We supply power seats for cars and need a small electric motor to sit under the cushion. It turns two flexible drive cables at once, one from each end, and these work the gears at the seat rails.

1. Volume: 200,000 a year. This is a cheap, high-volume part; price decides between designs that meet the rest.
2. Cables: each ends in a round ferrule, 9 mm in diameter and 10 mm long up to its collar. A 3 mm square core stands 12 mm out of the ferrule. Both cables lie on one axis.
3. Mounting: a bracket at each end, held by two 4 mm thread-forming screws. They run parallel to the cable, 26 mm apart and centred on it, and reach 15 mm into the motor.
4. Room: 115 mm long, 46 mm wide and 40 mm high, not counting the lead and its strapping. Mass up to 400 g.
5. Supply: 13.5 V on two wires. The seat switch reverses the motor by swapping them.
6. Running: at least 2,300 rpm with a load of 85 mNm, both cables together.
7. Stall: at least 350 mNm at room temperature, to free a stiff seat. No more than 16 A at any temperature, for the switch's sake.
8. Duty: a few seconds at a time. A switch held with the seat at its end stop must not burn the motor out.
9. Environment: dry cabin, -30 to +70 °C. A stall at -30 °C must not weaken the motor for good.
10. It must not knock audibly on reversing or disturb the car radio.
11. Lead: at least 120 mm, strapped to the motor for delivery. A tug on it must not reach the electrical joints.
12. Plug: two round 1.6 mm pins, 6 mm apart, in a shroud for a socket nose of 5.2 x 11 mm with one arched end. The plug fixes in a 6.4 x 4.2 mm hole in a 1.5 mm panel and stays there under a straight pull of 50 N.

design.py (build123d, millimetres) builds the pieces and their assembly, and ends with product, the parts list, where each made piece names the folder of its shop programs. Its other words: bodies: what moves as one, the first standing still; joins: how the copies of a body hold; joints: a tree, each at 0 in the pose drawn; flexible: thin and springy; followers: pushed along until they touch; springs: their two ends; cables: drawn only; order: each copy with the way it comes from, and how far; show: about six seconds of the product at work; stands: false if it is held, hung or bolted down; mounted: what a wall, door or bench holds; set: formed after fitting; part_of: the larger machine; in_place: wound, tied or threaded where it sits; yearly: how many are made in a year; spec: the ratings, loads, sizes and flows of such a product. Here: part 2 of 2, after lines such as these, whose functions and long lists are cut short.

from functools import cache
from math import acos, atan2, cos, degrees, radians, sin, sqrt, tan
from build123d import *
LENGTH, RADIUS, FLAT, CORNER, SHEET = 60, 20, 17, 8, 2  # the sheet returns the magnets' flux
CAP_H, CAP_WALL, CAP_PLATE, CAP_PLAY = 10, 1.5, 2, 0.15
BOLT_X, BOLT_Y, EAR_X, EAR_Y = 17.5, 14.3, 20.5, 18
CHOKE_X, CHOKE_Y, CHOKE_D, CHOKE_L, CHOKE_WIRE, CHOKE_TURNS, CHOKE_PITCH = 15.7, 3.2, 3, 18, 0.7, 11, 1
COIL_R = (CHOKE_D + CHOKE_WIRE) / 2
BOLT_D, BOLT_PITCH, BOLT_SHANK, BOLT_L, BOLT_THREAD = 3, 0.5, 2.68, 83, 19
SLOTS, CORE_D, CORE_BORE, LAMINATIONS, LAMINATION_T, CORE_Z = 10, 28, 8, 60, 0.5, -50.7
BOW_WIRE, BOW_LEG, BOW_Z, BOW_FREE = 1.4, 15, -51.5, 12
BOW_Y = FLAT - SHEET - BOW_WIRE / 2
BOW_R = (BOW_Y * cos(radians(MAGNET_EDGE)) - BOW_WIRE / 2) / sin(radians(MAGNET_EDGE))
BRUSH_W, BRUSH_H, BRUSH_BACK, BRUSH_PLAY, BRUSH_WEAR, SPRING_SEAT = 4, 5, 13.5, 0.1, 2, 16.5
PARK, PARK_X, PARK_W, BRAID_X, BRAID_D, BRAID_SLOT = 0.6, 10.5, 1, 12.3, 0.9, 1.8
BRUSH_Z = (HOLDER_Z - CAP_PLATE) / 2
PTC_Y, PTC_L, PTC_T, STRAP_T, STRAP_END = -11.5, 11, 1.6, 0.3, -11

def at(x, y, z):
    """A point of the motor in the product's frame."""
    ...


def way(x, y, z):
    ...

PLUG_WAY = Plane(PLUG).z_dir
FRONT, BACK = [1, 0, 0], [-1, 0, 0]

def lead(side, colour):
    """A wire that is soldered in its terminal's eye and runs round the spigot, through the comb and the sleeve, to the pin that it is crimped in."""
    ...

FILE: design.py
def braid(side):
    """From a brush, with slack for its wear, to the upper choke or to the protector, where it is soldered."""
    z = BRUSH_Z + 0.6
    if side > 0:
        loop = [((14, 7.4, z), (1, 0, 0)), ((CHOKE_X - 0.15, CHOKE_Y + COIL_R + 0.3, z), (0.4, -1, 0))]
    else:
        loop = [((-14, -6.5, z), (0, -1, 0)), ((STRAP_END + 0.5, PTC_Y + STRAP_T / 2, z), (0.5, -1, 0))]
    start = [f"brush {1 if side > 0 else 2}", at(side * BRAID_X, side * BRUSH_W / 2, -CAP_PLATE - BRAID_SLOT + 0.6), way(0, side, 0)]
    return {"d": BRAID_D, "finish": "copper", "through": [start, *[["frame", at(*p), way(*h)] for p, h in loop]]}


def put(*copies, source=FRONT, travel=30):
    return {"put": list(copies), "from": list(source), "travel": travel}


PAIR = (1, 1), (2, -1)
STACK = [f"Lamination-{k + 1}" for k in range(LAMINATIONS - 1)] + ["End lamination-1"]
BROWN = "#362824 plastic"
CHOKE = "rod-core choke 1.5 uH 6 A, 3 x 18"

# Output at 13.5 V: 3,340 rpm without load, 96 mNm at 3.2 A and 2,540 rpm, and 400 mNm at a stall current of 11.4 A.
# At -30 C it stalls with 530 mNm and 14 A, which the magnets' grade bears.
product = {
    "name": "Seat adjustment motor",
    "yearly": 200000,
    "part_of": "car seat",
    "stands": False,
    "mounted": ["Brush cap-1", "End cap-1"],
    "pieces": {
        "Housing": {"folder": "housing", "material": "galvanised steel DX51D", "finish": "zinc steel"},
        "Brush cap": {"folder": "brush_cap", "material": "PA6-GF30", "finish": BROWN, "set": True},
        "End cap": {"folder": "end_cap", "material": "PA6-GF30", "finish": BROWN, "set": True,
                    "threads": [{"male": False, "d": BOLT_D, "pitch": BOLT_PITCH, "from": [-s * BOLT_X, s * BOLT_Y, 0], "to": [-s * BOLT_X, s * BOLT_Y, CAP_H]} for s in (1, -1)]},
        "Tie bolt": {"folder": "tie_bolt", "material": "cold-heading steel C10C", "finish": "zinc steel",
                     "threads": [{"male": True, "d": BOLT_D, "pitch": BOLT_PITCH, "from": [0, 0, BOLT_THREAD - BOLT_L], "to": [0, 0, -BOLT_L]}]},
        "Shaft": {"folder": "shaft", "material": "steel C45", "finish": "steel"},
        "Lamination": {"folder": "lamination", "material": "steel DC01", "finish": "steel"},
        "End lamination": {"folder": "end_lamination", "material": "steel DC01", "finish": "steel"},  # from the same strip and die
        "Core insulator": {"folder": "core_insulator", "material": "PA6-GF30", "finish": "#e6e0cc plastic"},
        "Bush": {"folder": "bush", "material": "sintered bronze", "finish": "bronze"},
        "Bush retainer": {"folder": "bush_retainer", "material": "stainless spring steel 301", "finish": "stainless steel", "flexible": True},
        "Thrust washer": {"folder": "thrust_washer", "material": "PA6", "finish": "#e6e0cc plastic"},
        "Magnet spring": {"folder": "magnet_spring", "material": "spring steel", "finish": "blackened steel", "flexible": True},
        "Brush holder": {"folder": "brush_holder", "material": "PBT-GF30", "finish": "black plastic"},
        "Brush spring": {"folder": "brush_spring", "material": "stainless steel 304", "finish": "stainless steel"},
        "Terminal": {"folder": "terminal", "material": "brass C260", "finish": "tin"},
        "Plug body": {"folder": "plug_body", "material": "PA6", "finish": "#d4d3b8 plastic"},
        "Plug clip": {"folder": "plug_clip", "material": "PA6", "finish": "black plastic"},
        "Magnet": {"bought": "ferrite segment magnet R17.95 x R14.55 x 38, 120 deg, tips ground to 29.2 wide, Br 390 mT, HcJ 380 kA/m", "material": "ferrite", "finish": "dark grey", "grams": 21},
        "Winding": {"bought": "enamelled copper wire 0.45, 10 coils of 34 turns, with slot paper", "material": "copper", "finish": "copper", "grams": 54},
        "Commutator": {"bought": "hook commutator 15 x 8 x 11.5, 10 copper bars in phenolic, with 0.2 to skim", "material": "copper", "finish": "copper", "grams": 7},
        "Brush": {"bought": "copper-graphite brush 4 x 5 x 6 with braid and parking groove", "material": "copper graphite", "finish": "dark grey", "grams": 0.6},
        "Buffer washer": {"bought": "rubber washer 6 x 10 x 1, NBR", "material": "rubber NBR", "finish": "black rubber", "grams": 0.1},
        "Shim": {"bought": "shim ring DIN 988 6 x 12 x 0.5", "material": "steel", "finish": "steel", "grams": 0.3},
        "Protector": {"bought": "PTC motor protector 16 V 4 A with straps", "finish": "tin", "grams": 0.5},
        "Choke core": {"bought": CHOKE, "material": "ferrite", "finish": "dark grey", "grams": 0.6},
        "Upper choke coil": {"bought": CHOKE, "material": "copper", "finish": "copper", "grams": 0.5},
        "Lower choke coil": {"bought": CHOKE, "material": "copper", "finish": "copper", "grams": 0.5},
        "Capacitor": {"bought": "motor suppression capacitor 100 nF with varistor, 26 V, clamps at 55 V, 0.3 J", "finish": "#2a56a8 plastic", "grams": 0.2},
        "Push-on washer": {"bought": "push-on washer 4 x 11.5, yellow zinc", "material": "spring steel", "finish": "brass", "grams": 0.2, "flexible": True},
        "Sleeve": {"bought": "PVC insulating sleeve 4 x 0.5", "material": "soft PVC", "finish": "black rubber", "grams": 1.3, "flexible": True},
        "Cable tie": {"bought": "cable tie 3.6 x 200", "material": "PA6", "finish": "black plastic", "grams": 0.7, "flexible": True},
        "Label": {"bought": "self-adhesive label 40 x 22", "material": "PET", "finish": "#cfcdc6 plastic", "grams": 0.1, "flexible": True},
        "Pin": {"bought": "round crimp pin contact 1.6, tinned", "material": "brass", "finish": "tin", "grams": 0.4},
    },
    "bodies": {
        "frame": ["Housing-1"],
        "armature": ["Shaft-1", *STACK, "Core insulator-1", "Core insulator-2", "Winding-1", "Commutator-1",
                     "Buffer washer-1", "Buffer washer-2", "Shim-1", "Thrust washer-1", "Thrust washer-2"],  # the thrust washers are free to lag behind
        "brush 1": ["Brush-1"],
        "brush 2": ["Brush-2"],
    },
    "joins": [
        *[[lower, upper, "press"] for lower, upper in zip(STACK, STACK[1:])],  # each lamination's pegs are tight in the pits or holes of the next
        *[[copy, "Shaft-1", "press"] for copy in (*STACK, "Core insulator-1", "Core insulator-2", "Commutator-1")],  # on the knurls; the laminations go on as one linked stack
        ["Winding-1", "Core insulator-1", "tie"], ["Winding-1", "Core insulator-2", "tie"],  # the coils are wound round their teeth
        ["Winding-1", "Commutator-1", "weld"],  # the hooks are closed on the wires and fused
        ["Magnet-1", "Housing-1", "glue"], ["Magnet-2", "Housing-1", "glue"],  # heat-cured epoxy for 150 C takes the reaction torque, at 0.01 MPa
        ["Upper choke coil-1", "Choke core-1", "glue"], ["Lower choke coil-1", "Choke core-2", "glue"],
        ["Brush cap-1", "Bush retainer-1", "stake"], ["End cap-1", "Bush retainer-2", "stake"],
        ["Brush cap-1", "Brush holder-1", "stake"],
        ["Tie bolt-1", "Brush cap-1", "glue"], ["Tie bolt-2", "Brush cap-1", "glue"],  # locking lacquer on the heads
        ["Terminal-1", "Brush cap-1", "press"], ["Terminal-2", "Brush cap-1", "press"],  # it is their barbs that hold
        ["Upper choke coil-1", "Terminal-1", "solder"], ["Lower choke coil-1", "Terminal-2", "solder"],
        ["Capacitor-1", "Terminal-1", "solder"], ["Capacitor-1", "Terminal-2", "solder"],
        ["Protector-1", "Lower choke coil-1", "solder"],
        ["Push-on washer-1", "Brush cap-1", "press"],  # its sprung teeth bite into the post
        ["Label-1", "Housing-1", "glue"],
        ["Cable tie-1", "Housing-1", "tie"], ["Cable tie-1", "Sleeve-1", "tie"],
        ["Pin-1", "Plug body-1", "snap"], ["Pin-2", "Plug body-1", "snap"],
        ["Plug clip-1", "Plug body-1", "snap"],
    ],
    "joints": [
        # The armature also floats 0.2 along its axis, and the bushes tilt in their seats to line up with it
        {"name": "spin", "type": "hinge", "on": "frame", "moves": "armature", "at": at(0, 0, 0), "axis": FRONT},
        # A brush is parked to let the commutator in; it moves inward only as it wears
        *[{"name": f"brush {n}", "type": "slide", "on": "frame", "moves": f"brush {n}", "at": at(s * BRUSH_BACK, 0, BRUSH_Z), "axis": way(s, 0, 0), "range": [-BRUSH_WEAR, PARK]} for n, s in PAIR],
    ],
    "followers": [{"joint": f"brush {n}", "between": [f"Brush-{n}", "Commutator-1"], "toward": -1} for n in (1, 2)],

    "springs": [
        *[{"copy": f"Brush spring-{n}", "from": [f"brush {n}", at(s * BRUSH_BACK, 0, BRUSH_Z)], "to": ["frame", at(s * SPRING_SEAT, 0, BRUSH_Z)]} for n, s in PAIR],
        # Both ends of a magnet spring bear on the magnets' edges
        *[{"copy": f"Magnet spring-{n}", "from": ["frame", at(BOW_R, s * BOW_Y, BOW_Z + BOW_LEG)], "to": ["frame", at(-BOW_R, s * BOW_Y, BOW_Z + BOW_LEG)]} for n, s in PAIR],
    ],
    "cables": [lead(1, "#2f9e2f plastic"), lead(-1, "#23281f plastic"), braid(1), braid(-1)],
    "order": [
        {"group": "stack", "steps": [{"put": STACK[:1]}, *[put(copy, travel=3) for copy in STACK[1:]]]},
        # Stack and commutator come from opposite ends, each onto its own fresh knurl, and are pressed to stops that are set from the shaft's shoulder
        # Each insulator is pressed on by a tool whose blades run in the slots' mouths, so that its keys meet the slots
        {"group": "armature", "steps": [
            {"put": ["Shaft-1"]}, put("@stack", source=BACK, travel=55), put("Core insulator-1", travel=35), put("Core insulator-2", source=BACK), put("Commutator-1"),
            {"put": ["Winding-1"], "in_place": "wound"},
            put("Buffer washer-1"), put("Buffer washer-2", source=BACK), put("Shim-1", source=BACK), put("Thrust washer-1"), put("Thrust washer-2", source=BACK)]},
        # Two parking pins hold the brushes back; they are drawn out sideways, past the braids, once the armature is in
        {"group": "brush gear", "steps": [{"put": ["Brush holder-1"]}, put("Brush spring-1", "Brush spring-2"), put("Brush-1", "Brush-2"), put("Protector-1")]},
        # The magnets go in clear of the wall and are set out onto their glue, centred between the flats; the springs clamp them while it cures
        {"group": "field", "steps": [{"put": ["Housing-1"]}, *[{"put": [f"Magnet-{n}"], "path": [way(-s, 0, 0), way(0, 0, LENGTH)]} for n, s in PAIR],
                                     put("Magnet spring-1", "Magnet spring-2", source=BACK)]},
        {"group": "far end", "steps": [{"put": ["End cap-1"]}, put("Bush-2"), put("Bush retainer-2")]},
        # The pins are crimped on the wires, after the sleeve is threaded on and before they go into the plug
        {"group": "plug", "steps": [{"put": ["Plug body-1"]}, put("Pin-1", "Pin-2", source=-PLUG_WAY), put("Plug clip-1", source=PLUG_WAY)]},
        {"put": ["Brush cap-1"]}, put("Bush-1", source=BACK), put("Bush retainer-1", source=BACK), put("Terminal-1", "Terminal-2"),
        put("@brush gear", source=BACK), put("Capacitor-1"), put("Choke core-1", "Upper choke coil-1"), put("Choke core-2", "Lower choke coil-1"),
        # The wound armature's commutator is skimmed true to its journals, and it is balanced; the magnets are magnetised once the motor is shut
        put("@armature", source=BACK), put("@field", source=BACK, travel=75), put("@far end", source=BACK), put("Tie bolt-1", "Tie bolt-2", travel=100),
        put("Label-1", source=[0, -1, 0.3]), {"put": ["Sleeve-1"], "in_place": "threaded"}, put("Push-on washer-1"), put("@plug", source=PLUG_WAY),
        {"put": ["Cable tie-1"], "in_place": "tied"},
    ],
    "show": [{"move": {"spin": 1080}, "seconds": 3, "steady": True}, {"move": {"spin": 0}, "seconds": 3, "steady": True}],
    "spec": {"volts": 13.5, "watts": 45, "grams": 350, "loads": [{"joint": "spin", "newton_metres": 0.53}]},  # the load covers a cold stall
}
